**Folding frame for a 7-inch FPV quadcopter**

**Who and why**
- Regional rescue services train camera-drone pilots under one framework tender. Students carry the aircraft on foot and crash often.
- We supply the bare frame kit; depots fit the electronics.

**Volume and price**
- 2,000 kits a year, at €60 or less each.

**Size and mass**
- Kit: 220 g or less.
- Open, without propellers: within 300 × 300 mm.
- Folded, without propellers: within 400 × 100 × 50 mm.

**Loads and use**
- Flying mass 1.25 kg, including 0.6 kg of battery and action camera on top.
- Each motor: about 50 g, 18 N thrust, 0.3 N m peak reaction.
- 178 mm propellers, at least 25 mm between neighbouring discs.
- Arms open and fold by hand, without tools or loose parts, and stay open in flight.
- A hand may push an arm at the motor with 100 N against either end of its travel.
- Light rain, wet grass, −10 to 40 °C.

**Must fit**
- Motors: M3, 16 × 19 or 19 × 19 mm across opposite screws.
- Flight boards: 30.5 mm square, M3, up to 20 mm tall.
- Video transmitter: 20 or 25.5 mm square (M2), or 30.5 mm square (M3).
- Camera: 19 mm wide, 15 g, M2 side screws.
- Video antenna: SMA bulkhead socket, 1/4-36 thread.
- Receiver: T antenna, 4.5 mm over its sleeves.
- Both antennas should survive a tumble.

**Repair**
- One spare arm fits any corner.
- Depots change an arm with hex keys, leaving the flight boards in place.
- Metric fasteners throughout.

**Maker**
- A small sheet-routing shop that assembles by hand, without jigs.
- It has no 3D printers, and money for two small dedicated tools.

---

**What the arms have to do**

Four motors at 18 N lift 72 N against a weight of 12 N, so a full-throttle climb loads everything nearly six times over. The 0.6 kg on top then presses with 72 × 0.6 / 1.25 = 35 N. Each arm carries 18 N upwards at its end. It also has to resist turning: 0.3 N m from the motor, plus drag. I allow 3.5 N of drag at 105 mm, or 0.37 N m, which makes 0.67 N m. The harshest case is the 100 N hand.

The propellers need motors at least 203 mm apart. I place the pivots at x ±42.5, y ±32 and make the arms 105 mm from pivot to motor, opened 52° from the body. The motors then stand 214 mm apart lengthwise and 229 mm across, which leaves 36 and 51 mm between discs. At 45° a disc would pass about 4.5 mm from the top plate's nose; at 52° it clears by 11 mm.

The open question is which way the arms fold. Folding them inwards along the body fails in one layer: each reaches 130.5 mm from its pivot, yet the front and rear pivots are only 85 mm apart. I fold the front pair forwards and the rear pair backwards. The package becomes 346 × 86 mm, and all four arms share one 5 mm layer.

**Choosing the sheet**

Carbon laminate is the obvious choice. It is about five times as stiff and strong as phenolic laminate, but costs several times as much, and six sorts of piece come from sheet. The €60 price speaks for phenolic, which also routes cleanly and does not shade the antennas. But under the stop pins phenolic reaches its limit at about 67 N of the hand's 100 N. So the arms, the locks cut from their sheet, the middle plate and the lower plate are carbon, while the top plate and the camera plates stay phenolic. A moulded arm would need a third tool, beyond the budget.

The arm's shank is 5 mm thick and tapers from 12.6 to 11 mm wide. The plates support it to 10.5 mm beyond the pivot. The bending stress there is 18 × 94.5 / (12.55 × 5² / 6) = 33 MPa, against the 100 MPa I allow even in phenolic. Phenolic, with a modulus of 8 GPa, would let the motor rise about 5 mm at full thrust; carbon, five times as stiff, lets it rise about 1 mm.

The arms lie between a short lower plate and a long middle plate, both 2.5 mm. Behind each pivot the arm widens into a tail of 16 mm radius. Thrust passes into the plates as a couple over 26.5 mm, with 82 N up at the lobe and 64 N down at the tail, so the pivot need not resist the tilting alone.

**Keeping an arm open**

A plain tight screw loses its grip with the first wear. I put a disc spring, 12.5 × 6.2 × 0.7 mm, under each pivot screw. The assembler runs the M4 screw in until the spring is flat, then backs off a seventh of a turn, or 0.1 mm. The spring then clamps with about 600 N. With friction of 0.2 on two faces at 5 mm mean radius, it holds 2 × 0.2 × 600 × 5 = 1,200 N mm. I expect 0.9 N m after 0.05 mm of wear, still above 0.67.

The user also needs to feel that the arm is open. A coil spring presses a 4 mm steel roller into a notch in the tail's rim with 28 N. The 50° flank draws the arm onto its stop and adds 28 × tan 50° × 16.9 mm = 0.56 N m before friction. Together that is about 1.8 N m, or 17 N at the motor. A locking pin would hold more, but needs another action from the user, which only knocks in flight justify.

The stop is a hardened pin, 4 × 8 mm, in a closed curved slot 10.5 mm from the pivot. The slot's two ends set the open and folded positions. The pin is shut in between 1.7 mm deep seats in the two plates, so it needs no press fit in the laminate. A small hole drains the lower seat.

**Filling the gap between the roots**

Something must space the plates between the arms and house the rollers. I cut one lock for each end from the arms' own 5 mm sheet, so its thickness follows theirs. The four body screws clamp plates and lock together. Beside them the arm's tail is relieved by 0.2 mm, so that this clamp does not add to the disc spring's friction.

**The bay and what it carries**

Eight bought aluminium standoffs, M3 × 25 mm, carry the top plate and leave room for the 20 mm board stack. If the whole 35 N acts midway between the inner standoffs, 84 mm apart, the moment is 735 N mm. The plate keeps 18 mm of width between and beside its windows there, so the stress is 735 / (18 × 2.5² / 6) = 39 MPa.

Two upright plates, 19.2 mm apart, take the camera. Tabs locate them in both long plates, and they stand 0.1 mm taller than the standoffs, so the top screws clamp them.

The antenna mounts are TPU, which bends in a tumble. With no printers in the shop, they take the two tools: one mould each. They push over the tail standoffs and need no screws.

Motor leads run along the arms and enter the open sides of the bay. A lead passing 15 mm from the pivot needs about 14 mm of slack for the 52° swing. The battery lead rises through a notch at the top plate's tail.

**Routing, assembly and repair**

All flat pieces come from 2.5 or 5 mm sheet. The carbon is cut with diamond-coated cutters, under dust extraction. Routing needs no dedicated tool, but it leaves round inside corners, so tabs and slots get relieved ones. Pivots, pins, rollers, disc springs, standoffs and screws are bought; the catch springs are coiled to size.

The pivot sleeves are pressed into the middle plate, which is then laid on its back. The stack screws and locks come first, each held by hand while its nut or screws are driven from the deck side. The stack screws then reach 22.5 mm past the deck, so the plate rests on plain blocks. Arms, pins, rollers and springs go on from above and lie where they are put, so no jig is needed. The lower plate shuts them in, followed by the disc springs, pivot screws and standoffs. Turned upright, the frame takes its antenna mounts, camera plates and top plate.

To change an arm, the depot turns the frame over and removes four pivot screws, four body screws and the lower plate. The boards stay put, but pins, rollers and springs lie open and can be lost. The arm fits either hand when turned over.

**Check against the brief**

- Mass: not yet shown. Without captive locks, my sum of the pieces is 208 g against 220 g, of which carbon in place of phenolic makes up 16 g. Captive locks may use up the 12 g left, so the kit is to be weighed with them.
- Size: met, 250 × 272 mm open within 300 × 300, and 346 × 86 × 40 mm folded within 400 × 100 × 50. Motors up to 36 mm across keep to the folded width.
- Propeller gap: met, 36 mm at the closest against 25 mm.
- Thrust and payload: to be tested. The arm sees 33 MPa and the top plate 39. The middle plate's lobe, 13.6 mm wide beside the pivot hole, sees 82 × 10.5 / (13.6 × 2.5² / 6) = 61 MPa. All are below 100, but how the plates share the couple further in is not settled by these sums.
- Staying open: missed, as a knock can fold an arm. Against motor torque and drag the arms hold by calculation, 1.8 N m against 0.67; friction and wear are to be tested.
- Folding by hand, without tools or loose parts: met as drawn, with about 17 to 22 N at the motor and all small parts shut in. The captive locks must be designed to keep it so.
- 100 N hand load: met by calculation at both ends of travel. The pin sees 100 × 105 / 10.5 = 1,000 N. I estimate about 150 MPa locally at the slot's end, where phenolic's 100 MPa limit would come at about 67 N. Each plate's seat may bear on only 1.1 mm of pin, which gives 500 / (4 × 1.1) = 114 MPa, also too much for phenolic. Carbon laminate bears some 300 MPa under a pin, twice the higher figure. The grip of the lock screws and pivot sleeves in carbon, and the antennas' reception beside it, are to be tested.
- Motor, board, transmitter and video antenna fits: met. The motor slots take M3 screws 16 to 19 mm across. The boards get M3 holes 30.5 mm square and 25 − 2.4 = 22.6 mm above the nuts for their 20 mm. The transmitter gets squares of 20 and 25.5 mm (M2) and 30.5 mm (M3), and the socket's 6.35 mm thread a 6.5 mm hole.
- Camera: met if its 19 mm housing reaches no more than 12 mm ahead of its side screws. Beyond that it meets the nose standoffs, whose knurled ends stand 18 mm apart. The brief gives no such depth, so the buyer must still name the camera.
- Receiver antenna: met. Folded, the rear arms lie under an antenna more than about 52 mm across. With collars 3.3 mm tall, its sleeves would sit 0.65 mm too low to clear them, and a sleeve can sink another 0.15 mm in its 4.8 mm eye. The mount's collars are 7.3 mm tall and lift the eyes by 4 mm. That leaves 4 − 0.65 − 0.15 = 3.2 mm above the arm, enough for motor leads up to 3 mm thick.
- One spare arm, hex keys, boards left in place, metric fasteners: met, as keys of 2 and 2.5 mm undo all eight screws.
- Rain and temperature: to be tested, above all water entering the laminate's cut edges and rust on the blackened screws. Wet carbon sheet speeds that rust and also corrodes the aluminium standoffs. The screws and nuts must become stainless, and the standoffs' ends and the cut edges be sealed.
- Antennas in a tumble: to be tested.
- Price: not costed. One arm shape, stock hardware and only two moulds serve it, but the carbon sheet works against it. The cost of a kit and the shop's hours for 2,000 a year must be worked out before release.

Two doubts and one hazard stay open. With 18 N/mm of stiffness and some 55 g at its end, an arm rings near 90 Hz, so the flight controller's tuning must be proved, or the arm made stiffer. And a knock above about 17 to 22 N in the folding direction folds the arm. In flight that can drop the aircraft on someone, so each open arm must get a captive lock, undone by hand, before release. Its place and its release have to be worked out within the 12 g left, and so does its strength, as a crash then strains the arm instead of folding it. The model does not have these locks yet. The front arms meet a head-on hit against their stops, where they are weakest. What crash they survive isn't shown: the buyer has to give a speed, and the arms' tails must be sized for it. The carbon sheet that bears the stop load also eases the flexing, but the kit must still come in at €60.

design.py (build123d, millimetres) builds the pieces and their assembly, and ends with product, the parts list, where each made piece names the folder of its shop programs. Its other words: bodies: what moves as one, the first standing still; joins: how the copies of a body hold; joints: a tree, each at 0 in the pose drawn; holds_by: the pair that keeps a setting, or hand, or load; stops: copies that meet at the end of a range; followers: pushed along until they touch; springs: their two ends; order: each copy with the way it comes from, and how far; show: about six seconds of the product at work; carries: the load of its use; yearly: how many are made in a year; spec: the ratings, loads, sizes and flows of such a product; tools: tool points with their payload.

FILE: design.py
"""Folding frame kit for a 7-inch FPV quadcopter: x to the nose, y to the left, z up."""
import math

from build123d import *


LAMINATE = "phenolic laminate"
STRONG_LAMINATE = "carbon fibre laminate"  # for what bears on the stop pins, and the locks cut from the arms' sheet

# Layers
PLATE_T = 2.5
ARM_T = 5
BAY_H = 25  # clear height for the boards
PIVOT_HEAD_H = 1.8  # the frame stands on the lower pivot heads
DISC_H, DISC_SEAT = 0.8, 0.3  # a pivot's disc spring as fitted, 1 high when free, and its seat in the lower plate
LOWER_Z = PIVOT_HEAD_H + DISC_H - DISC_SEAT
ARM_Z = LOWER_Z + PLATE_T
MIDDLE_Z = ARM_Z + ARM_T
DECK_Z = MIDDLE_Z + PLATE_T
TOP_Z = DECK_Z + BAY_H
ROOF_Z = TOP_Z + PLATE_T

# Folding axes
PIVOT_X, PIVOT_Y = 42.5, 32
ARM_L = 105  # pivot to motor axis
SPREAD = 52  # an open arm's angle to the body; folded, it lies parallel

# Stops: a pin, shut in between a seat in each plate, stands in a curved slot of each arm's tail
STOP_ORBIT, STOP_WAY = 10.5, 212  # from the front left pivot
STOP_D, STOP_L, STOP_PLAY = 4, 8, 0.1  # a DIN 5402 roller
STOP_SEAT_DEPTH = 1.7  # in both plates, which leaves the pin 0.4 of end play
STOP_LOWER_SEAT_D = 4.1  # slips over the pin, which stands snug in the middle plate
STOP_DRAIN_D = 2.1  # lets water out of the lower seat, and a punch in

# Catches: a spring presses a roller into a notch of each open arm's tail
CATCH_WAY, CATCH = 225, 1.1  # its line from the front left pivot, and its lift
ROLLER_D, ROLLER_L, ROLLER_EDGE_R = 4, 4, 0.2  # DIN 5402
NOTCH_HOLD, NOTCH_BACK = 50, 35  # slopes of the flank that holds the arm on its stop, and of the other
NOTCH_PLAY, NOTCH_R = 0.3, 1.8  # the roller bears on the holding flank alone
SPRING_WIRE, SPRING_D, SPRING_COILS = 0.7, 3.9, 8
SPRING_FREE, SPRING_FITTED = 13.5, 10.5  # 28 N in the notch, 38 N on the rim

# Holes
M2_HOLE = 2.1
M3_HOLE = 3.2
PIVOT_HOLE = 6.1  # finish-milled for the bought 6 mm sleeve
DISC_SEAT_D = 12.7  # centres the 12.5 mm DIN 2093 spring
SINK_ANGLE, LEAD_IN = 90, 0.3
TOP_SINK_D = 6.4  # DIN 7991 M3
LOCK_HOLE, LOCK_SINK_D = 2.7, 5
NOSE_POST = (91.5, 12)
INNER_POST = (42, 14)
TAIL_POST = (-91.5, 10.5)
LOCK_SCREW_MID = (22, 0)
LOCK_SCREW_SIDE = (29.5, 11)
STACK_PITCH = 30.5  # 30.5 x 30.5 M3 flight stack
VTX_X = -67.5
VTX_PATTERNS = [(20, M2_HOLE), (25.5, M2_HOLE), (30.5, M3_HOLE)]  # standard video transmitter squares
HEXAGON_R = 7.5

# Corner radii
TIGHT_R, EDGE_R, INSIDE_R, LOBE_R, BLEND_R = 0.3, 1, 1.5, 2, 3

# Arm: u runs from the pivot to the motor, v across it
ROOT_HALF = 9.2
ROOT_FRONT, ROOT_BACK = 3, -4.5
SHANK_START, SHANK_ROOT_HALF = 8, 6.3
SHANK_END, SHANK_END_HALF, FLARE_R = 89, 5.5, 14
PAD_HALF, PAD_HALF_L = 10.8, 9.5
PAD_WAIST_HALF, PAD_WAIST_FLOOR, PAD_WAIST_MOUTH = 9.5, 4, 5.5
TIP_CENTRE, TIP_R = 20.5, 5
SHAFT_RELIEF_D = 6.3
MOTOR_CIRCLES = (16, 19)  # 16 x 19 and 19 x 19 M3 motor patterns, across opposite screws
MOTOR_SLOT_W = 3.1
OVAL_U, OVAL_L, OVAL_W, OVAL_END_R = 15, 8, 5.2, 2
TAIL_R, TAIL_FROM, TAIL_TO = 16, 148, 234  # a sector that carries the thrust into the plates, with the catch's track on its rim
TAIL_HEEL = (-5.5, -10.5)
RELIEF, RELIEF_W = 0.2, 4  # keeps the body screw's clamp off the tail, so that the disc spring alone sets the friction
RELIEF_ORBIT, RELIEF_FROM = 14.3, 195

# Plates: corners (x, y, radius) of the left half
LOBE_L, LOBE_TIP_HALF = 10.5, 4.7
WAIST = (14, 21, 10)
NECK = (47.5, 20.5, LOBE_R)
LOWER_END = (47, 19.5, BLEND_R)
NOSE_HALF = 15.7
NOSE_EAR = [(95, NOSE_HALF, LOBE_R), (96.5, 9, INSIDE_R)]
MIDDLE_NOSE = [(55.5, NOSE_HALF, BLEND_R), *NOSE_EAR, (91.5, 6.5, INSIDE_R)]
DECK_HALF, EAR_HALF, TAIL_END_HALF = 15.5, 19, 14.5
MIDDLE_TAIL = [(-46.5, EAR_HALF, LOBE_R), (-54.5, EAR_HALF, EDGE_R), (-58, DECK_HALF, INSIDE_R), (-77, DECK_HALF, INSIDE_R), (-80.5, EAR_HALF, EDGE_R),
               (-85, EAR_HALF, EDGE_R), (-89, TAIL_END_HALF, INSIDE_R), (-94, TAIL_END_HALF, INSIDE_R), (-96, 8, INSIDE_R), (-91, 5, INSIDE_R)]
TOP_NOSE = [(86.5, 6.5, INSIDE_R), *NOSE_EAR[::-1], (54, NOSE_HALF, INSIDE_R), (50.5, EAR_HALF, EDGE_R)]
TOP_WAIST = [(29.5, EAR_HALF, EDGE_R), (27, 16.5, INSIDE_R)]
TOP_TAIL = [(-46.5, EAR_HALF, EDGE_R), (-50.5, DECK_HALF, INSIDE_R), (-68, DECK_HALF, INSIDE_R), (-73.5, 18.5, INSIDE_R), (-94, TAIL_END_HALF, INSIDE_R),
            (-96.5, 6.5, INSIDE_R), (-87.5, 5.5, INSIDE_R)]
TOP_TAIL_NOTCH = (-85.5, 0, 5)  # way for the battery lead

# Windows: corners (x, y) of the left row, beside a spine
SPINE = 3.5
WINDOW_R = 0.9
CAMERA_WINDOW = [(69.5, SPINE), (81, SPINE), (75.5, 9.5), (64, 9.5)]
TOP_WINDOWS = [
    [(-83, SPINE), (-67.5, SPINE), (-73, 10), (-84, 8)],
    [(-58.5, SPINE), (-51, SPINE), (-45.5, 10.5), (-65, 10.5)],
    [(-38, SPINE), (-16, SPINE), (-21.5, 11), (-32.5, 11)],
    [(-4.5, SPINE), (9.5, SPINE), (4.5, 11), (-9.5, 11)],
    [(20.5, SPINE), (31, SPINE), (34.5, 11), (15.5, 11)],
    [(44.5, SPINE), (61.5, SPINE), (54.5, 10.5), (47.5, 10.5)],
    CAMERA_WINDOW,
]
MIDDLE_WINDOWS = [
    [(-88, SPINE), (-77, SPINE), (-82.5, 9.5), (-88, 7.5)],
    [(VTX_X, 4), (VTX_X + 6, 10.5), (VTX_X - 6, 10.5)],
    [(-56, SPINE), (-42, SPINE), (-47, 12.5)],
    [(46, SPINE), (61.5, SPINE), (55, 9.5), (48.5, 9.5)],
    CAMERA_WINDOW,
]

# Camera plates
CAMERA_GAP = 19  # 19 mm micro camera
CAMERA_FIT, TAB_FIT = 0.1, 0.05  # play of a tab on each side in its slot, across the sheet and along it
CAMERA_NIP = 0.1  # the shoulders stand taller than the standoffs, so that the top screws clamp the plate
CAMERA_H = BAY_H + CAMERA_NIP
CAMERA_Y = CAMERA_GAP / 2 + CAMERA_FIT + PLATE_T / 2
CAMERA_BACK, CAMERA_FRONT = 69, 88.2
CAMERA_NOTCH_DEPTH, CAMERA_NOTCH_FLOOR, CAMERA_NOTCH_MOUTH = 2.5, 5.5, 8
CAMERA_AXIS_X, CAMERA_HOLE_CIRCLE = 80.5, 6
TAB_X, TAB_W = 85, 5
SLOT_RELIEF_D = 1.3  # lets the square corners of a tab in
TAB_RELIEF_D, TAB_RELIEF_SHIFT = 1.7, 0.55  # dog-bone corners let the shoulders beside a tab seat

# Bought standoff
POST_D, POST_WAIST_D = 6, 4.6
POST_KNURL_L = 6.5
KNURL_TEETH, KNURL_ROWS, KNURL_DEPTH = 18, 8, 0.2
POST_BLEND_L, POST_CHAMFER = 0.7, 0.3
M3, M3_PITCH, M3_CORE = 3, 0.5, 2.5
POST_THREAD_L, POST_DRILL_L = 7.5, 9.5

# Arm lock: spacer and housing of two catches
LOCK_BACK = (19, 2, 3)
WING_L, WING_HALF = 36, 6  # along a catch's line, and beside it
LOCK_PILOT = 2.15  # 0.86 of the screw
TAIL_PLAY, HEAD_PLAY = 0.3, 0.1  # round an arm's tail, and round the stack screws' heads, which locate the lock
BODY_NOTCH_W = 3.4
POCKET_W, POCKET_DEPTH = 4.1, 4.2  # the lower plate shuts the pockets

# Antenna mounts, about the middle between the tail standoffs
DRAFT = 1  # moulded, since the shop prints no TPU
COLLAR_D, COLLAR_BORE = 8.3, 5.6  # stretched over the knurl
VIDEO_H = 9
VIDEO_L, VIDEO_TIP_HALF = 11.5, 6.5
VIDEO_RIDGE, VIDEO_FRONT = 3.5, 1.7
VIDEO_SLANT = 45
SMA_HOLE, SMA_WALL = 6.5, 2.5  # SMA bulkhead socket, 1/4-36
VIDEO_HOLLOW = [(0, 5.5), (-3, 5.5), (-5, 9.5), (-10, 5)]
RECEIVER_H, PRONG_ROOT_T, PRONG_T = 7.3, 3.3, 2.3  # lifts the antenna clear of 3 mm motor leads on the folded arms
BAR_BACK, BAR_FRONT, BAR_HALF, PRONG_HEEL = 0.5, 3.3, 5, (-2.5, 7.5)
EYE_FRONT, EYE_BACK, EYE_IN, EYE_OUT = 9.7, 16.8, 14.3, 20
EYE_H, EYE_RAKE, EYE_R = 8.4, 3.2, 1.2
EYE_HOLE = 4.8  # takes the receiver's T antenna

# Bought fasteners; the M3 threads are set with medium threadlocker
PIVOT_HEAD_D, PIVOT_FLAT_D, PIVOT_RIM_H = 11, 7.4, 0.7
SLEEVE_KEY, SLEEVE_SOCKET = 3, 2.2
PIVOT_SCREW_KEY, PIVOT_SCREW_SOCKET = 2.5, 1.3
SLEEVE_D, SLEEVE_L, SLEEVE_THREAD_L = 6, 9.5, 7.5  # 1 short of the screw's head, which stays clear of it with sheets 7% thin
SLEEVE_RIBS, RIB_L, RIB_W, RIB_H = 12, 2, 0.4, 0.1  # keep the sleeve in the middle plate and from turning
DISC_OD, DISC_ID, DISC_T = 12.5, 6.2, 0.7  # DIN 2093 A
M4, M4_PITCH, PIVOT_SCREW_L = 4, 0.7, 6
TOP_HEAD_D, STACK_SCREW_L = 6, 25
TOP_SCREW_L, END_SCREW_L, BODY_SCREW_L = 8, 8, 16
BUTTON_D, BUTTON_H, BUTTON_RIM, BUTTON_FLAT_D = 5.7, 1.65, 0.25, 2.6
M3_KEY, M3_SOCKET = 2, 1.1
NUT_FLATS, NUT_H = 5.5, 2.4
LOCK_SCREW_D, LOCK_HEAD_D = 2.5, 4.7
LOCK_SCREW_PITCH, LOCK_SCREW_L = 0.9, 8  # through the whole lock
CROSS_L, CROSS_W, CROSS_DEPTH = 2.7, 0.7, 1.2

STANDING = (Align.CENTER, Align.CENTER, Align.MIN)
OVER = Rot(180, 0, 0)


def on_arm(u, v, angle=SPREAD):
    """Where a point of the front left arm lies in the frame, with the arm at that angle to the body."""
    turn = math.radians(angle)
    return PIVOT_X + u * math.cos(turn) - v * math.sin(turn), PIVOT_Y + u * math.sin(turn) + v * math.cos(turn)


def on_catch(out, aside=0):
    """A point of the frame by its distance from the front left pivot along the catch's line, and beside that line."""
    return on_arm(out, aside, CATCH_WAY)


def right(points):
    """The same points on the other side of the centre line, in reverse order."""
    return [(x, -y, *rest) for x, y, *rest in reversed(points)]


def rear(points):
    """The same points behind the stack, in reverse order."""
    return [(-x, y, *rest) for x, y, *rest in reversed(points)]


def pair(point):
    return [point, *right([point])]


def fore_and_aft(points):
    return [*points, *rear(points)]


def all_round(point):
    """A point at the front left, then at the front right, rear right and rear left."""
    return fore_and_aft(pair(point))


def profile(corners):
    """A face through corners (x, y, radius)."""
    with BuildSketch() as sketch:
        Polygon(*[(x, y) for x, y, _ in corners], align=None)
        for x, y, radius in corners:
            if radius:
                fillet(sketch.vertices().sort_by_distance((x, y, 0))[0], radius)
    face = sketch.face()
    return face if face.normal_at().Z > 0 else -face


def windows(row):
    """A row of windows and its mirror image."""
    return [profile([(x, y, WINDOW_R) for x, y in side]) for window in row for side in (window, right(window))]


PIVOTS = all_round((PIVOT_X, PIVOT_Y))
STOPS = all_round(on_arm(STOP_ORBIT, 0, STOP_WAY))
INNER_POSTS = all_round(INNER_POST)
END_POSTS = [*pair(NOSE_POST), *pair(TAIL_POST)]
STACK = all_round((STACK_PITCH / 2, STACK_PITCH / 2))
LOCK_SCREWS = [LOCK_SCREW_MID, *pair(LOCK_SCREW_SIDE)]
TABS = pair((TAB_X, CAMERA_Y))
LOWER_HOLES = [*INNER_POSTS, *STACK, *fore_and_aft(LOCK_SCREWS)]  # body screws, a key's way to the stack screws, room for the lock screws' tips
LOBE = [WAIST, (*on_arm(ROOT_FRONT, ROOT_HALF), BLEND_R), (*on_arm(LOBE_L, LOBE_TIP_HALF), LOBE_R),
        (*on_arm(LOBE_L, -LOBE_TIP_HALF), LOBE_R), (*on_arm(ROOT_FRONT, -ROOT_HALF), BLEND_R)]
ROLLER_ORBIT = TAIL_R + ROLLER_D / 2 - CATCH
SPRING_NOSE = ROLLER_ORBIT + ROLLER_D / 2
SPRING_SEAT = SPRING_NOSE + SPRING_FITTED
SPRING_Z = ARM_Z + ROLLER_L / 2
CATCH_WAYS = [CATCH_WAY, -CATCH_WAY, 180 + CATCH_WAY, 180 - CATCH_WAY]


def centre_opening():
    with BuildSketch() as opening:
        RegularPolygon(HEXAGON_R, 6)
        fillet(opening.vertices(), WINDOW_R)
    return opening.sketch


def tab_slots():
    """Slots for the camera plates' tabs, their corners relieved sideways."""
    length, width = TAB_W + 2 * TAB_FIT, PLATE_T + 2 * CAMERA_FIT
    with BuildSketch() as slots:
        with Locations(*TABS):
            Rectangle(length, width)
            with GridLocations(length - SLOT_RELIEF_D, width, 2, 2):
                Circle(SLOT_RELIEF_D / 2)
    return slots.sketch


def notch():
    """The catch's notch about its roller, x away from the pivot."""
    hold, back = math.radians(NOTCH_HOLD), math.radians(NOTCH_BACK)
    near, far = ROLLER_D / 2, ROLLER_D / 2 + NOTCH_PLAY
    x = -(near * math.sin(back) + far * math.sin(hold)) / math.sin(hold + back)
    y = (near * math.cos(back) - far * math.cos(hold)) / math.sin(hold + back)
    return profile([(x, y, NOTCH_R), (0, y - x / math.tan(hold), 0), (0, y + x / math.tan(back), 0)])


def track(radius, start, end):
    """An arc about the arm's pivot, from one angle to another."""
    with BuildLine() as arc:
        CenterArc((0, 0), radius, start, end - start)
    return arc.edge()


def make_arm():
    """One shape for all four corners: turned over, it is the other hand."""
    reach = math.hypot(TIP_CENTRE - PAD_HALF_L, PAD_HALF)
    tip_slope = math.atan2(PAD_HALF, TIP_CENTRE - PAD_HALF_L) - math.asin(TIP_R / reach)
    tip = (ARM_L + TIP_CENTRE + TIP_R / math.sin(tip_slope), 0, TIP_R)
    flank = [(SHANK_START, SHANK_ROOT_HALF, BLEND_R), (SHANK_END, SHANK_END_HALF, FLARE_R), (ARM_L - PAD_HALF_L, PAD_HALF, EDGE_R),
             (ARM_L - PAD_WAIST_MOUTH, PAD_HALF, EDGE_R), (ARM_L - PAD_WAIST_FLOOR, PAD_WAIST_HALF, INSIDE_R),
             (ARM_L + PAD_WAIST_FLOOR, PAD_WAIST_HALF, INSIDE_R), (ARM_L + PAD_WAIST_MOUTH, PAD_HALF, EDGE_R), (ARM_L + PAD_HALF_L, PAD_HALF, EDGE_R)]
    rim = track(TAIL_R, TAIL_FROM, TAIL_TO)
    rim_ends = [rim @ 1, rim @ 0]
    root = [(ROOT_FRONT, -ROOT_HALF, EDGE_R), (*TAIL_HEEL, BLEND_R), *[(end.X, end.Y, 0) for end in rim_ends], (ROOT_BACK, ROOT_HALF, BLEND_R),
            (ROOT_FRONT, ROOT_HALF, EDGE_R)]
    end_play = math.degrees(STOP_PLAY / STOP_ORBIT)
    oval_offset = OVAL_L / 2 - OVAL_END_R
    oval_side_r = (oval_offset ** 2 + (OVAL_W / 2) ** 2 - OVAL_END_R ** 2) / (OVAL_W - 2 * OVAL_END_R)
    with BuildPart() as arm:
        with BuildSketch() as outline:
            with BuildLine():
                add(rim)
                Line(*rim_ends)
            make_face()
            add(profile([*flank, tip, *right(flank), *root]))
            for end in rim_ends:
                fillet(outline.vertices().sort_by_distance(end)[0], EDGE_R)
            with PolarLocations(ROLLER_ORBIT, 1, CATCH_WAY - SPREAD):
                add(notch(), mode=Mode.SUBTRACT)
            SlotArc(track(STOP_ORBIT, STOP_WAY - SPREAD + end_play, STOP_WAY - end_play), STOP_D + 2 * STOP_PLAY, mode=Mode.SUBTRACT)
        extrude(amount=ARM_T)
        with BuildSketch(Plane.XY.offset(ARM_T)):
            SlotArc(track(RELIEF_ORBIT, RELIEF_FROM, TAIL_TO), RELIEF_W)
        extrude(amount=-RELIEF, mode=Mode.SUBTRACT)
        with Locations((0, 0, ARM_T)):
            CounterSinkHole(PIVOT_HOLE / 2, PIVOT_HOLE / 2 + LEAD_IN, counter_sink_angle=SINK_ANGLE)
        with BuildSketch(), Locations((ARM_L, 0)):
            Circle(SHAFT_RELIEF_D / 2)
            with PolarLocations(sum(MOTOR_CIRCLES) / 4, 4, 45):
                SlotCenterToCenter((MOTOR_CIRCLES[1] - MOTOR_CIRCLES[0]) / 2, MOTOR_SLOT_W)
        extrude(amount=ARM_T, mode=Mode.SUBTRACT)
        with BuildSketch(Location((ARM_L + OVAL_U, 0))) as oval:
            with Locations((0, OVAL_W / 2 - oval_side_r)):
                Circle(oval_side_r)
            with Locations((0, oval_side_r - OVAL_W / 2)):
                Circle(oval_side_r, mode=Mode.INTERSECT)
            fillet(oval.vertices().filter_by(lambda corner: abs(corner.Y) < 0.01), OVAL_END_R)
        extrude(amount=ARM_T, mode=Mode.SUBTRACT)
    return arm.part


def make_lower_plate():
    quarter = [*LOBE, LOWER_END]
    half = [*rear(quarter), *quarter]
    with BuildPart() as plate:
        extrude(profile([*half, *right(half)]), PLATE_T)
        extrude(centre_opening(), PLATE_T, mode=Mode.SUBTRACT)
        with Locations((0, 0, PLATE_T)), Locations(*PIVOTS):
            CounterSinkHole(PIVOT_HOLE / 2, PIVOT_HOLE / 2 + LEAD_IN, counter_sink_angle=SINK_ANGLE)
        with Locations(*PIVOTS):
            Cylinder(DISC_SEAT_D / 2, DISC_SEAT, align=STANDING, mode=Mode.SUBTRACT)
        with Locations((0, 0, PLATE_T)), Locations(*STOPS):
            CounterBoreHole(STOP_DRAIN_D / 2, STOP_LOWER_SEAT_D / 2, STOP_SEAT_DEPTH)
        with Locations(*LOWER_HOLES):
            Hole(M3_HOLE / 2)
    return plate.part


def make_middle_plate():
    half = [*MIDDLE_TAIL[::-1], *rear(LOBE), *LOBE, NECK, *MIDDLE_NOSE]
    with BuildPart() as plate:
        extrude(profile([*half, *right(half)]), PLATE_T)
        extrude(windows(MIDDLE_WINDOWS), PLATE_T, mode=Mode.SUBTRACT)
        extrude(tab_slots(), PLATE_T, mode=Mode.SUBTRACT)
        extrude(centre_opening(), PLATE_T, mode=Mode.SUBTRACT)
        with Locations((0, 0, PLATE_T)), Locations(*PIVOTS):
            CounterSinkHole(PIVOT_HOLE / 2, PIVOT_HOLE / 2 + LEAD_IN, counter_sink_angle=SINK_ANGLE)
        with Locations(*STOPS):
            Cylinder(STOP_D / 2, STOP_SEAT_DEPTH, align=STANDING, mode=Mode.SUBTRACT)
        with Locations(*INNER_POSTS, *END_POSTS, *STACK):
            Hole(M3_HOLE / 2)
        for pitch, hole in VTX_PATTERNS:
            with Locations((VTX_X, 0)), GridLocations(pitch, pitch, 2, 2):
                Hole(hole / 2)
        with Locations((0, 0, PLATE_T)), Locations(*fore_and_aft(LOCK_SCREWS)):
            CounterSinkHole(LOCK_HOLE / 2, LOCK_SINK_D / 2, counter_sink_angle=SINK_ANGLE)
    return plate.part


def make_top_plate():
    half = [*TOP_NOSE, *fore_and_aft(TOP_WAIST), *TOP_TAIL]
    with BuildPart() as plate:
        extrude(profile([*half, TOP_TAIL_NOTCH, *right(half)]), PLATE_T)
        extrude(windows(TOP_WINDOWS), PLATE_T, mode=Mode.SUBTRACT)
        extrude(tab_slots(), PLATE_T, mode=Mode.SUBTRACT)
        with Locations((0, 0, PLATE_T)), Locations(*INNER_POSTS, *END_POSTS):
            CounterSinkHole(M3_HOLE / 2, TOP_SINK_D / 2, counter_sink_angle=SINK_ANGLE)
    return plate.part


def make_camera_plate():
    """Lies flat: x as in the frame, y from the camera's axis."""
    edge, tab_end, tab_back, tab_front = CAMERA_H / 2, BAY_H / 2 + PLATE_T, TAB_X - TAB_W / 2, TAB_X + TAB_W / 2
    half = [(CAMERA_BACK + CAMERA_NOTCH_DEPTH, CAMERA_NOTCH_FLOOR, INSIDE_R), (CAMERA_BACK, CAMERA_NOTCH_MOUTH, EDGE_R), (CAMERA_BACK, edge, TIGHT_R),
            (tab_back, edge, 0), (tab_back, tab_end, TIGHT_R), (tab_front, tab_end, TIGHT_R), (tab_front, edge, 0), (CAMERA_FRONT, edge, 0)]
    with BuildPart() as plate:
        extrude(profile([*half, *right(half)]), PLATE_T)
        with Locations((TAB_X, 0)), GridLocations(TAB_W + 2 * TAB_RELIEF_SHIFT, CAMERA_H + 2 * TAB_RELIEF_SHIFT, 2, 2):
            Hole(TAB_RELIEF_D / 2)
        with Locations((CAMERA_AXIS_X, 0)), PolarLocations(CAMERA_HOLE_CIRCLE / 2, 4):
            Hole(M2_HOLE / 2)
    return plate.part


def make_knurl():
    """A band of diamond knurl: each row of teeth is half a tooth on from the last."""
    pitch = (POST_KNURL_L - POST_CHAMFER) / KNURL_ROWS
    with BuildPart() as knurl:
        for row in range(KNURL_ROWS + 1):
            with BuildSketch(Plane.XY.offset(row * pitch)):
                Polygon(*[Vector(POST_D / 2 - KNURL_DEPTH * ((row + n) % 2), 0).rotate(Axis.Z, 180 * n / KNURL_TEETH) for n in range(2 * KNURL_TEETH)], align=None)
        loft(ruled=True)
    return knurl.part


def make_standoff():
    core, waist = POST_D / 2 - POST_CHAMFER, POST_WAIST_D / 2
    with BuildPart() as standoff:
        with BuildSketch(Plane.XZ):
            Polygon((0, 0), (core, 0), (core, POST_KNURL_L), (waist, POST_KNURL_L + POST_BLEND_L), (waist, BAY_H / 2), (0, BAY_H / 2), align=None)
        revolve(axis=Axis.Z)
        with Locations((0, 0, POST_CHAMFER)):
            add(make_knurl())
        with Locations(OVER):
            CounterBoreHole(M3_CORE / 2, M3 / 2, POST_THREAD_L, POST_DRILL_L)
        mirror(about=Plane.XY.offset(BAY_H / 2))
    return standoff.part


def catch_pockets():
    """Each guides a roller and its spring; the corners of the spring's seat are relieved sideways."""
    mouth = ROLLER_ORBIT - ROLLER_D
    with BuildSketch() as pockets:
        for pivot, way in zip(PIVOTS[:2], CATCH_WAYS):
            with Locations(Location(pivot, way)):
                add(profile([(mouth, POCKET_W / 2, INSIDE_R), (SPRING_SEAT, POCKET_W / 2, 0), (SPRING_SEAT, -POCKET_W / 2, 0), (mouth, -POCKET_W / 2, INSIDE_R)]))
                with Locations((SPRING_SEAT - INSIDE_R, 0)):
                    SlotCenterToCenter(POCKET_W, 2 * INSIDE_R, rotation=90)
    return pockets.sketch


def make_arm_lock():
    """Lies with its pockets up, and is fitted turned over."""
    front, bay = LOWER_END[0], TAIL_R + TAIL_PLAY
    half = [LOCK_BACK, (*on_catch(WING_L, -WING_HALF), INSIDE_R), (*on_catch(0, -WING_HALF), 0), (front, PIVOT_Y, 0)]
    with BuildPart() as lock:
        with BuildSketch() as outline:
            add(profile([*half, *right(half)]))
            with Locations(*PIVOTS[:2]):
                Circle(bay, mode=Mode.SUBTRACT)
            fillet([corner for corner in outline.vertices() if abs(math.dist((corner.X, abs(corner.Y)), PIVOTS[0]) - bay) < 0.01], EDGE_R)
            with Locations(*STACK[:2]):
                Circle(BUTTON_D / 2 + HEAD_PLAY, mode=Mode.SUBTRACT)
            for x, y in pair(INNER_POST):
                SlotCenterPoint((x, y + math.copysign(BODY_NOTCH_W, y)), (x, y), BODY_NOTCH_W, mode=Mode.SUBTRACT)
        extrude(amount=ARM_T)
        with BuildSketch(Plane.XY.offset(ARM_T)):
            add(catch_pockets())
        extrude(amount=-POCKET_DEPTH, mode=Mode.SUBTRACT)
        with Locations(*LOCK_SCREWS):
            Hole(LOCK_PILOT / 2)
    return lock.part


def make_catch_spring():
    with BuildPart() as spring:
        Cylinder(SPRING_D / 2, SPRING_FITTED, align=STANDING)
        Hole(SPRING_D / 2 - SPRING_WIRE)
    return spring.part


SLANT = math.radians(VIDEO_SLANT)
SEAT_RUN = (VIDEO_L - VIDEO_RIDGE) / 2
SMA_SEAT = Plane((-VIDEO_RIDGE - SEAT_RUN, 0, VIDEO_H - SEAT_RUN * math.tan(SLANT)), x_dir=(0, 1, 0), z_dir=(-math.sin(SLANT), 0, math.cos(SLANT)))
EYE_CENTRE = (-(EYE_FRONT + EYE_BACK + EYE_RAKE) / 2, RECEIVER_H - EYE_H / 2)
COLLARS = pair((0, TAIL_POST[1]))


def on_collar(towards):
    """Where a line from that point touches the outside of the left collar."""
    back, aside = -towards[0], towards[1] - TAIL_POST[1]
    turn = math.asin(COLLAR_D / 2 / math.hypot(back, aside)) - math.atan2(aside, back)
    return -COLLAR_D / 2 * math.sin(turn), TAIL_POST[1] + COLLAR_D / 2 * math.cos(turn)


def make_video_hollow():
    """The room under the seat, for the socket's body and its lead."""
    with BuildPart() as hollow:
        with BuildSketch():
            Polygon(*VIDEO_HOLLOW, *right(VIDEO_HOLLOW), align=None)
        extrude(amount=VIDEO_H, taper=DRAFT)
        split(bisect_by=SMA_SEAT.offset(-SMA_WALL), keep=Keep.BOTTOM)
    return hollow.part


def make_video_mount():
    """Two collars and a slanted seat for the video antenna's SMA socket."""
    tip = (-VIDEO_L, VIDEO_TIP_HALF)
    wing = [(-VIDEO_FRONT, TAIL_POST[1]), on_collar(tip), tip]
    with BuildPart() as mount:
        with BuildSketch():
            Polygon(*wing, *right(wing), align=None)
            with Locations(*COLLARS):
                Circle(COLLAR_D / 2)
        extrude(amount=VIDEO_H, taper=DRAFT)
        with BuildSketch(SMA_SEAT):
            Rectangle(4 * VIDEO_L, 2 * VIDEO_L)
        extrude(amount=VIDEO_H, mode=Mode.SUBTRACT)
        add(make_video_hollow(), mode=Mode.SUBTRACT)
        with Locations(SMA_SEAT):
            Hole(SMA_HOLE / 2)
        with Locations(*COLLARS):
            Hole(COLLAR_BORE / 2)
    return mount.part


def make_receiver_mount():
    """Two collars on a bar, and two prongs whose eyes carry the receiver's T antenna."""
    back, foot, root, elbow = -EYE_BACK - EYE_RAKE, RECEIVER_H - EYE_H, RECEIVER_H - PRONG_ROOT_T, (-EYE_FRONT, EYE_OUT)
    plan = [(BAR_FRONT, TAIL_POST[1]), on_collar(elbow), elbow, (back, EYE_OUT), (back, EYE_IN), (-EYE_FRONT, EYE_IN), PRONG_HEEL, (BAR_BACK, BAR_HALF)]
    side = [(COLLAR_D, 0, 0), (COLLAR_D, RECEIVER_H, 0), (-EYE_BACK, RECEIVER_H, 0), (back, foot, EYE_R), (-EYE_FRONT - EYE_RAKE, foot, EYE_R),
            (-EYE_FRONT - EYE_RAKE * PRONG_T / EYE_H, RECEIVER_H - PRONG_T, EYE_R), (-COLLAR_D / 2, root, EYE_R),
            (root * math.tan(math.radians(DRAFT)) - COLLAR_D / 2, 0, 0)]
    with BuildPart() as mount:
        with BuildSketch(Plane.XY.offset(RECEIVER_H)):
            Polygon(*plan, *right(plan), align=None)
            with Locations(*COLLARS):
                Circle(COLLAR_D / 2)
        extrude(amount=-EYE_H)
        draft(mount.faces().filter_by(Plane.XY, reverse=True), Plane.XY.offset(RECEIVER_H), -DRAFT)
        with BuildSketch(Plane.XZ):
            add(profile(side))
            with Locations(EYE_CENTRE):
                Circle(EYE_HOLE / 2, mode=Mode.SUBTRACT)
        extrude(amount=EYE_OUT + 1, both=True, mode=Mode.INTERSECT)
        with Locations(*COLLARS):
            Hole(COLLAR_BORE / 2)
    return mount.part


def pivot_section(d, length):
    """Half section of a bevelled pivot head on its shank."""
    with BuildSketch(Plane.XZ) as section:
        Polygon((0, -length), (d / 2 - LEAD_IN, -length), (d / 2, LEAD_IN - length), (d / 2, 0), (PIVOT_HEAD_D / 2, 0),
                (PIVOT_HEAD_D / 2, PIVOT_RIM_H), (PIVOT_FLAT_D / 2, PIVOT_HEAD_H), (0, PIVOT_HEAD_H), align=None)
    return section.sketch


def sunk_section(d, length, head_d, sink_d):
    """Half section of a 90 degree countersunk screw that lies flush in a countersink of sink_d."""
    with BuildSketch(Plane.XZ) as section:
        Polygon((0, -length), (d / 2 - LEAD_IN, -length), (d / 2, LEAD_IN - length), (d / 2, (d - sink_d) / 2),
                (head_d / 2, (head_d - sink_d) / 2), (head_d / 2, 0), (0, 0), align=None)
    return section.sketch


def socket(flats, z):
    with BuildSketch(Plane.XY.offset(z)) as hexagon:
        RegularPolygon(flats / 2, 6, major_radius=False)
    return hexagon.sketch


def make_pivot_sleeve():
    with BuildPart() as sleeve:
        revolve(pivot_section(SLEEVE_D, SLEEVE_L), Axis.Z)
        with BuildSketch(), PolarLocations(SLEEVE_D / 2, SLEEVE_RIBS):
            Polygon((RIB_H, 0), (-RIB_H, RIB_W), (-RIB_H, -RIB_W), align=None)
        extrude(amount=-RIB_L)
        extrude(socket(SLEEVE_KEY, PIVOT_HEAD_H), -SLEEVE_SOCKET, mode=Mode.SUBTRACT)
        with Locations((0, 0, -SLEEVE_L)):
            Cylinder(M4 / 2, SLEEVE_THREAD_L, align=STANDING, mode=Mode.SUBTRACT)
    return sleeve.part


def make_pivot_screw():
    with BuildPart() as screw:
        revolve(pivot_section(M4, PIVOT_SCREW_L), Axis.Z)
        extrude(socket(PIVOT_SCREW_KEY, PIVOT_HEAD_H), -PIVOT_SCREW_SOCKET, mode=Mode.SUBTRACT)
    return screw.part


def make_pivot_spring():
    """As fitted: its inner edge lies on the screw's head, its outer edge in the lower plate."""
    with BuildPart() as disc:
        with BuildSketch(Plane.XZ):
            Polygon((DISC_ID / 2, 0), (DISC_OD / 2, DISC_H - DISC_T), (DISC_OD / 2, DISC_H), (DISC_ID / 2, DISC_T), align=None)
        revolve(axis=Axis.Z)
    return disc.part


def make_stop_pin():
    with BuildPart() as pin:
        Cylinder(STOP_D / 2, STOP_L, align=STANDING)
        fillet(pin.edges().filter_by(GeomType.CIRCLE), ROLLER_EDGE_R)
    return pin.part


def make_catch_roller():
    with BuildPart() as roller:
        Cylinder(ROLLER_D / 2, ROLLER_L, align=STANDING)
        fillet(roller.edges().filter_by(GeomType.CIRCLE), ROLLER_EDGE_R)
    return roller.part


def make_top_screw():
    with BuildPart() as screw:
        revolve(sunk_section(M3, TOP_SCREW_L, TOP_HEAD_D, TOP_SINK_D), Axis.Z)
        extrude(socket(M3_KEY, 0), -M3_SOCKET, mode=Mode.SUBTRACT)
    return screw.part


def make_lock_screw():
    with BuildPart() as screw:
        revolve(sunk_section(LOCK_SCREW_D, LOCK_SCREW_L, LOCK_HEAD_D, LOCK_SINK_D), Axis.Z)
        with BuildSketch(Plane.XZ, Plane.YZ):
            Polygon((-CROSS_L / 2, 0), (-CROSS_W / 2, -CROSS_DEPTH), (CROSS_W / 2, -CROSS_DEPTH), (CROSS_L / 2, 0), align=None)
        extrude(amount=CROSS_W / 2, both=True, mode=Mode.SUBTRACT)
    return screw.part


def make_button_screw(length):
    """ISO 7380 M3."""
    with BuildPart() as screw:
        with BuildSketch(Plane.XZ):
            with BuildLine():
                Polyline((BUTTON_FLAT_D / 2, BUTTON_H), (0, BUTTON_H), (0, -length), (M3 / 2 - LEAD_IN, -length), (M3 / 2, LEAD_IN - length),
                         (M3 / 2, 0), (BUTTON_D / 2, 0), (BUTTON_D / 2, BUTTON_RIM))
                RadiusArc((BUTTON_FLAT_D / 2, BUTTON_H), (BUTTON_D / 2, BUTTON_RIM), BUTTON_D / 2)
            make_face()
        revolve(axis=Axis.Z)
        extrude(socket(M3_KEY, BUTTON_H), -M3_SOCKET, mode=Mode.SUBTRACT)
    return screw.part


def make_stack_nut():
    """ISO 4032 M3."""
    corner = NUT_FLATS / math.sqrt(3)
    with BuildPart() as nut:
        with BuildSketch(Plane.XZ):
            Polygon((M3 / 2, 0), (NUT_FLATS / 2, 0), (corner + 0.1, LEAD_IN), (corner + 0.1, NUT_H - LEAD_IN), (NUT_FLATS / 2, NUT_H), (M3 / 2, NUT_H), align=None)
        revolve(axis=Axis.Z)
        extrude(socket(NUT_FLATS, 0), NUT_H, mode=Mode.INTERSECT)
    return nut.part


if __name__ == "__main__":
    arm, lock, standoff, camera_plate = make_arm(), make_arm_lock(), make_standoff(), make_camera_plate()
    sleeve, pivot_screw, top_screw, lock_screw, nut = make_pivot_sleeve(), make_pivot_screw(), make_top_screw(), make_lock_screw(), make_stack_nut()
    end_screw, body_screw, stack_screw = (make_button_screw(length) for length in (END_SCREW_L, BODY_SCREW_L, STACK_SCREW_L))
    pivot_spring, stop_pin, roller, catch_spring = make_pivot_spring(), make_stop_pin(), make_catch_roller(), make_catch_spring()
    assembly = Compound(children=[
        Location((0, 0, MIDDLE_Z)) * make_middle_plate(),  # Middle plate-1
        Location((0, 0, LOWER_Z)) * make_lower_plate(),  # Lower plate-1
        Location((0, 0, TOP_Z)) * make_top_plate(),  # Top plate-1
        Location((PIVOT_X, PIVOT_Y, ARM_Z), SPREAD) * arm,  # Arm-1
        Location((PIVOT_X, -PIVOT_Y, MIDDLE_Z), -SPREAD) * OVER * arm,  # Arm-2
        Location((-PIVOT_X, -PIVOT_Y, ARM_Z), 180 + SPREAD) * arm,  # Arm-3
        Location((-PIVOT_X, PIVOT_Y, MIDDLE_Z), 180 - SPREAD) * OVER * arm,  # Arm-4
        *[Location((0, 0, MIDDLE_Z), heading) * OVER * lock for heading in (0, 180)],  # Arm lock
        *[Location((0, y + PLATE_T / 2, DECK_Z + BAY_H / 2), (90, 0, 0)) * camera_plate for _, y in TABS],  # Camera plate
        *[Location((x, y, DECK_Z)) * standoff for x, y in INNER_POSTS + END_POSTS],  # Standoff
        Location((TAIL_POST[0], 0, TOP_Z - VIDEO_H)) * make_video_mount(),  # Video antenna mount-1
        Location((TAIL_POST[0], 0, DECK_Z)) * make_receiver_mount(),  # Receiver antenna mount-1
        *[Location((x, y, DECK_Z)) * sleeve for x, y in PIVOTS],  # Pivot sleeve
        *[Location((x, y, PIVOT_HEAD_H)) * OVER * pivot_screw for x, y in PIVOTS],  # Pivot screw
        *[Location((x, y, PIVOT_HEAD_H)) * pivot_spring for x, y in PIVOTS],  # Pivot spring
        *[Location((x, y, ARM_Z - STOP_SEAT_DEPTH)) * stop_pin for x, y in STOPS],  # Stop pin
        *[Location((x, y, ARM_Z)) * roller for x, y in all_round(on_catch(ROLLER_ORBIT))],  # Catch roller
        *[Location((x, y, SPRING_Z), way) * Rot(0, 90, 0) * catch_spring for (x, y), way in zip(all_round(on_catch(SPRING_NOSE)), CATCH_WAYS)],  # Catch spring
        *[Location((x, y, ROOF_Z)) * top_screw for x, y in INNER_POSTS + END_POSTS],  # Top screw
        *[Location((x, y, LOWER_Z)) * OVER * body_screw for x, y in INNER_POSTS],  # Body screw
        *[Location((x, y, MIDDLE_Z)) * OVER * end_screw for x, y in END_POSTS],  # End screw
        *[Location((x, y, MIDDLE_Z)) * OVER * stack_screw for x, y in STACK],  # Stack screw
        *[Location((x, y, DECK_Z)) * nut for x, y in STACK],  # Stack nut
        *[Location((x, y, DECK_Z)) * lock_screw for x, y in fore_and_aft(LOCK_SCREWS)],  # Lock screw
    ])


def copies(name, first, last):
    return [f"{name}-{n}" for n in range(first, last + 1)]


def thread(male, d, pitch, z0, z1):
    return {"male": male, "d": d, "pitch": pitch, "from": [0, 0, z0], "to": [0, 0, z1]}


def both_hands(held, held_from, driven, driven_from):
    """Steps in which one hand holds a piece in its place until the other has fastened it."""
    return [{"put": [held], "from": held_from, "travel": 30}, {"put": driven, "from": driven_from, "travel": 30}]


PAYLOAD_KG = 0.6  # six-cell battery and action camera
THRUST = 18  # newtons from one 2807 motor with a 7-inch propeller at full throttle
FLYING_KG = 1.25
HAND = 100  # newtons on an arm against its stops
MOTORS = all_round(on_arm(ARM_L, 0))
ARMS = ["front left", "front right", "rear right", "rear left"]
FOLDS = [-SPREAD, SPREAD, -SPREAD, SPREAD]
UP, DOWN = [0, 0, 1], [0, 0, -1]
CARBON = "#38383b plastic"

product = {
    "name": "Folding 7-inch FPV quadcopter frame",
    "yearly": 2000,
    "pieces": {
        "Middle plate": {"folder": "middle_plate", "material": STRONG_LAMINATE, "finish": CARBON},
        "Lower plate": {"folder": "lower_plate", "material": STRONG_LAMINATE, "finish": CARBON},
        "Top plate": {"folder": "top_plate", "material": LAMINATE, "finish": CARBON},
        "Arm": {"folder": "arm", "material": STRONG_LAMINATE, "finish": CARBON},
        "Camera plate": {"folder": "camera_plate", "material": LAMINATE, "finish": CARBON},
        "Arm lock": {"folder": "arm_lock", "material": STRONG_LAMINATE, "finish": CARBON},
        "Catch spring": {"folder": "catch_spring", "material": "spring steel", "finish": "zinc steel"},
        "Video antenna mount": {"folder": "video_mount", "material": "TPU", "finish": "black plastic"},
        "Receiver antenna mount": {"folder": "receiver_mount", "material": "TPU", "finish": "black plastic"},
        "Standoff": {"bought": "knurled aluminium standoff M3 x 25, 6 across, waisted, tapped at both ends, clear anodised", "material": "aluminium 6061-T6",
                     "finish": "polished aluminium", "grams": 1.2,
                     "threads": [thread(False, M3, M3_PITCH, 0, POST_THREAD_L), thread(False, M3, M3_PITCH, BAY_H, BAY_H - POST_THREAD_L)]},
        "Pivot sleeve": {"bought": "sleeve nut M4 x 9.5, sleeve 6, knurled neck, bevelled head 11, hexagon socket 3, stainless", "material": "stainless steel 304",
                         "finish": "stainless steel", "grams": 2.4, "threads": [thread(False, M4, M4_PITCH, -SLEEVE_L, SLEEVE_THREAD_L - SLEEVE_L)]},
        "Pivot screw": {"bought": "screw M4 x 6, bevelled head 11, hexagon socket 2.5, locking patch, stainless", "material": "stainless steel 304",
                        "finish": "stainless steel", "grams": 1.5, "threads": [thread(True, M4, M4_PITCH, 0, -PIVOT_SCREW_L)]},
        "Pivot spring": {"bought": "disc spring DIN 2093 A, 12.5 x 6.2 x 0.7, 660 N", "material": "spring steel 51CrV4", "finish": "phosphated, dark grey", "grams": 0.51},
        "Stop pin": {"bought": f"cylindrical roller DIN 5402, {STOP_D} x {STOP_L}, hardened stainless", "material": "stainless steel 420", "finish": "stainless steel", "grams": 0.78},
        "Catch roller": {"bought": "cylindrical roller DIN 5402, 4 x 4, hardened stainless", "material": "stainless steel 420", "finish": "stainless steel", "grams": 0.39},
        "Top screw": {"bought": "DIN 7991 countersunk socket screw M3 x 8", "material": "bolt steel 23MnB4", "finish": "blackened steel", "grams": 0.5,
                      "threads": [thread(True, M3, M3_PITCH, (M3 - TOP_SINK_D) / 2, -TOP_SCREW_L)]},
        "Body screw": {"bought": f"ISO7380 M3x{BODY_SCREW_L}", "finish": "blackened steel"},
        "End screw": {"bought": f"ISO7380 M3x{END_SCREW_L}", "finish": "blackened steel"},
        "Stack screw": {"bought": f"ISO7380 M3x{STACK_SCREW_L}", "finish": "blackened steel"},
        "Stack nut": {"bought": "ISO4032 M3", "finish": "blackened steel"},
        "Lock screw": {"bought": "countersunk cross-recess thread-cutting screw for plastics 2.5 x 8", "material": "bolt steel 23MnB4", "finish": "blackened steel", "grams": 0.3,
                       "threads": [thread(True, LOCK_SCREW_D, -LOCK_SCREW_PITCH, (LOCK_SCREW_D - LOCK_SINK_D) / 2, -LOCK_SCREW_L)]},
    },
    "bodies": {"frame": ["Middle plate-1"], **{f"{side} arm": [f"Arm-{n}"] for n, side in enumerate(ARMS, 1)},
               **{f"{side} roller": [f"Catch roller-{n}"] for n, side in enumerate(ARMS, 1)}},
    "joins": [[mount, post, "press"] for mount in ("Video antenna mount-1", "Receiver antenna mount-1") for post in copies("Standoff", 7, 8)]
    + [[sleeve, "Middle plate-1", "press"] for sleeve in copies("Pivot sleeve", 1, 4)],
    # A pivot screw is run in until its disc spring is flat, then backed off a seventh of a turn. The spring then clamps the arm with 600 N, whose
    # friction holds 1.2 N m (0.9 after 0.05 of wear); the catch adds 0.6 to 1.1 N m. Motor torque and drag ask for 0.67 N m
    "joints": [{"name": f"{side} fold", "type": "hinge", "on": "frame", "moves": f"{side} arm", "at": [x, y, ARM_Z + ARM_T / 2], "axis": UP,
                "range": sorted([0, fold]), "holds_by": ["Middle plate-1", f"Arm-{n}"]}
               for n, (side, (x, y), fold) in enumerate(zip(ARMS, PIVOTS, FOLDS), 1)]
    + [{"name": f"{side} catch", "type": "slide", "on": "frame", "moves": f"{side} roller", "at": [x, y, SPRING_Z],
        "axis": [math.cos(math.radians(way)), math.sin(math.radians(way)), 0], "range": [0, CATCH]}
       for side, (x, y), way in zip(ARMS, all_round(on_catch(ROLLER_ORBIT)), CATCH_WAYS)],
    "stops": [{"joint": f"{side} fold", "at": end, "between": [f"Arm-{n}", f"Stop pin-{n}"]} for n, (side, fold) in enumerate(zip(ARMS, FOLDS), 1) for end in (0, fold)],
    "followers": [{"joint": f"{side} catch", "between": [f"Catch roller-{n}", f"Arm-{n}"], "toward": -1} for n, side in enumerate(ARMS, 1)],
    "springs": [{"copy": f"Catch spring-{n}", "from": ["frame", [*seat, SPRING_Z]], "to": [f"{side} roller", [*nose, SPRING_Z]]}
                for n, (side, seat, nose) in enumerate(zip(ARMS, all_round(on_catch(SPRING_SEAT)), all_round(on_catch(SPRING_NOSE))), 1)],
    "order": [
        {"put": ["Middle plate-1"]},
        {"put": copies("Pivot sleeve", 1, 4), "from": UP, "travel": 30},
        # The frame lies on its back from here on, so that what comes from its underside stays where it is laid
        *[step for n in range(1, 5) for step in both_hands(f"Stack screw-{n}", DOWN, [f"Stack nut-{n}"], UP)],
        *[step for n in (1, 2) for step in both_hands(f"Arm lock-{n}", DOWN, copies("Lock screw", 3 * n - 2, 3 * n), UP)],
        *[{"put": copies(name, 1, 4), "from": DOWN, "travel": 15} for name in ("Arm", "Stop pin", "Catch roller", "Catch spring")],
        {"put": ["Lower plate-1"], "from": DOWN, "travel": 15},
        *[{"put": copies(name, 1, 4), "from": DOWN, "travel": 15} for name in ("Pivot spring", "Pivot screw")],
        *[step for post, screw in zip(copies("Standoff", 1, 8), copies("Body screw", 1, 4) + copies("End screw", 1, 4)) for step in both_hands(post, UP, [screw], DOWN)],
        # and stands upright again from here on
        {"put": ["Receiver antenna mount-1"], "from": UP, "travel": 35},
        {"put": ["Video antenna mount-1"], "from": UP, "travel": 15},
        {"put": copies("Camera plate", 1, 2), "from": UP, "travel": 30},
        {"put": ["Top plate-1"], "from": UP, "travel": 15},
        {"put": copies("Top screw", 1, 8), "from": UP, "travel": 15},
    ],
    "show": [
        {"move": {f"{side} fold": fold for side, fold in zip(ARMS[:2], FOLDS)}, "seconds": 1.5},
        {"move": {f"{side} fold": fold for side, fold in zip(ARMS[2:], FOLDS)}, "seconds": 1.5},
        {"move": {f"{side} fold": fold for side, fold in zip(ARMS, FOLDS)}, "seconds": 1},
        {"move": {f"{side} fold": 0 for side in ARMS}, "seconds": 2},
    ],
    "tools": [{"on": "Top plate-1", "at": [0, 0, ROOF_Z], "payload_kg": PAYLOAD_KG}],
    "carries": [{"on": ["Top plate-1"], "newtons": round(len(MOTORS) * THRUST * PAYLOAD_KG / FLYING_KG)}],  # the payload in a full-throttle climb
    "spec": {"size": [250, 272, None], "grams": 208, "mates": [["Middle plate-1", f"holes {STACK_PITCH}"], ["Arm-1", f"PCD {MOTOR_CIRCLES[1]}"]],
             "loads": [{"on": f"Arm-{n}", "newtons": THRUST, "way": UP, "at": [x, y, MIDDLE_Z]} for n, (x, y) in enumerate(MOTORS, 1)]
             + [{"joint": f"{side} fold", "newtons": HAND} for side in ARMS]},
}
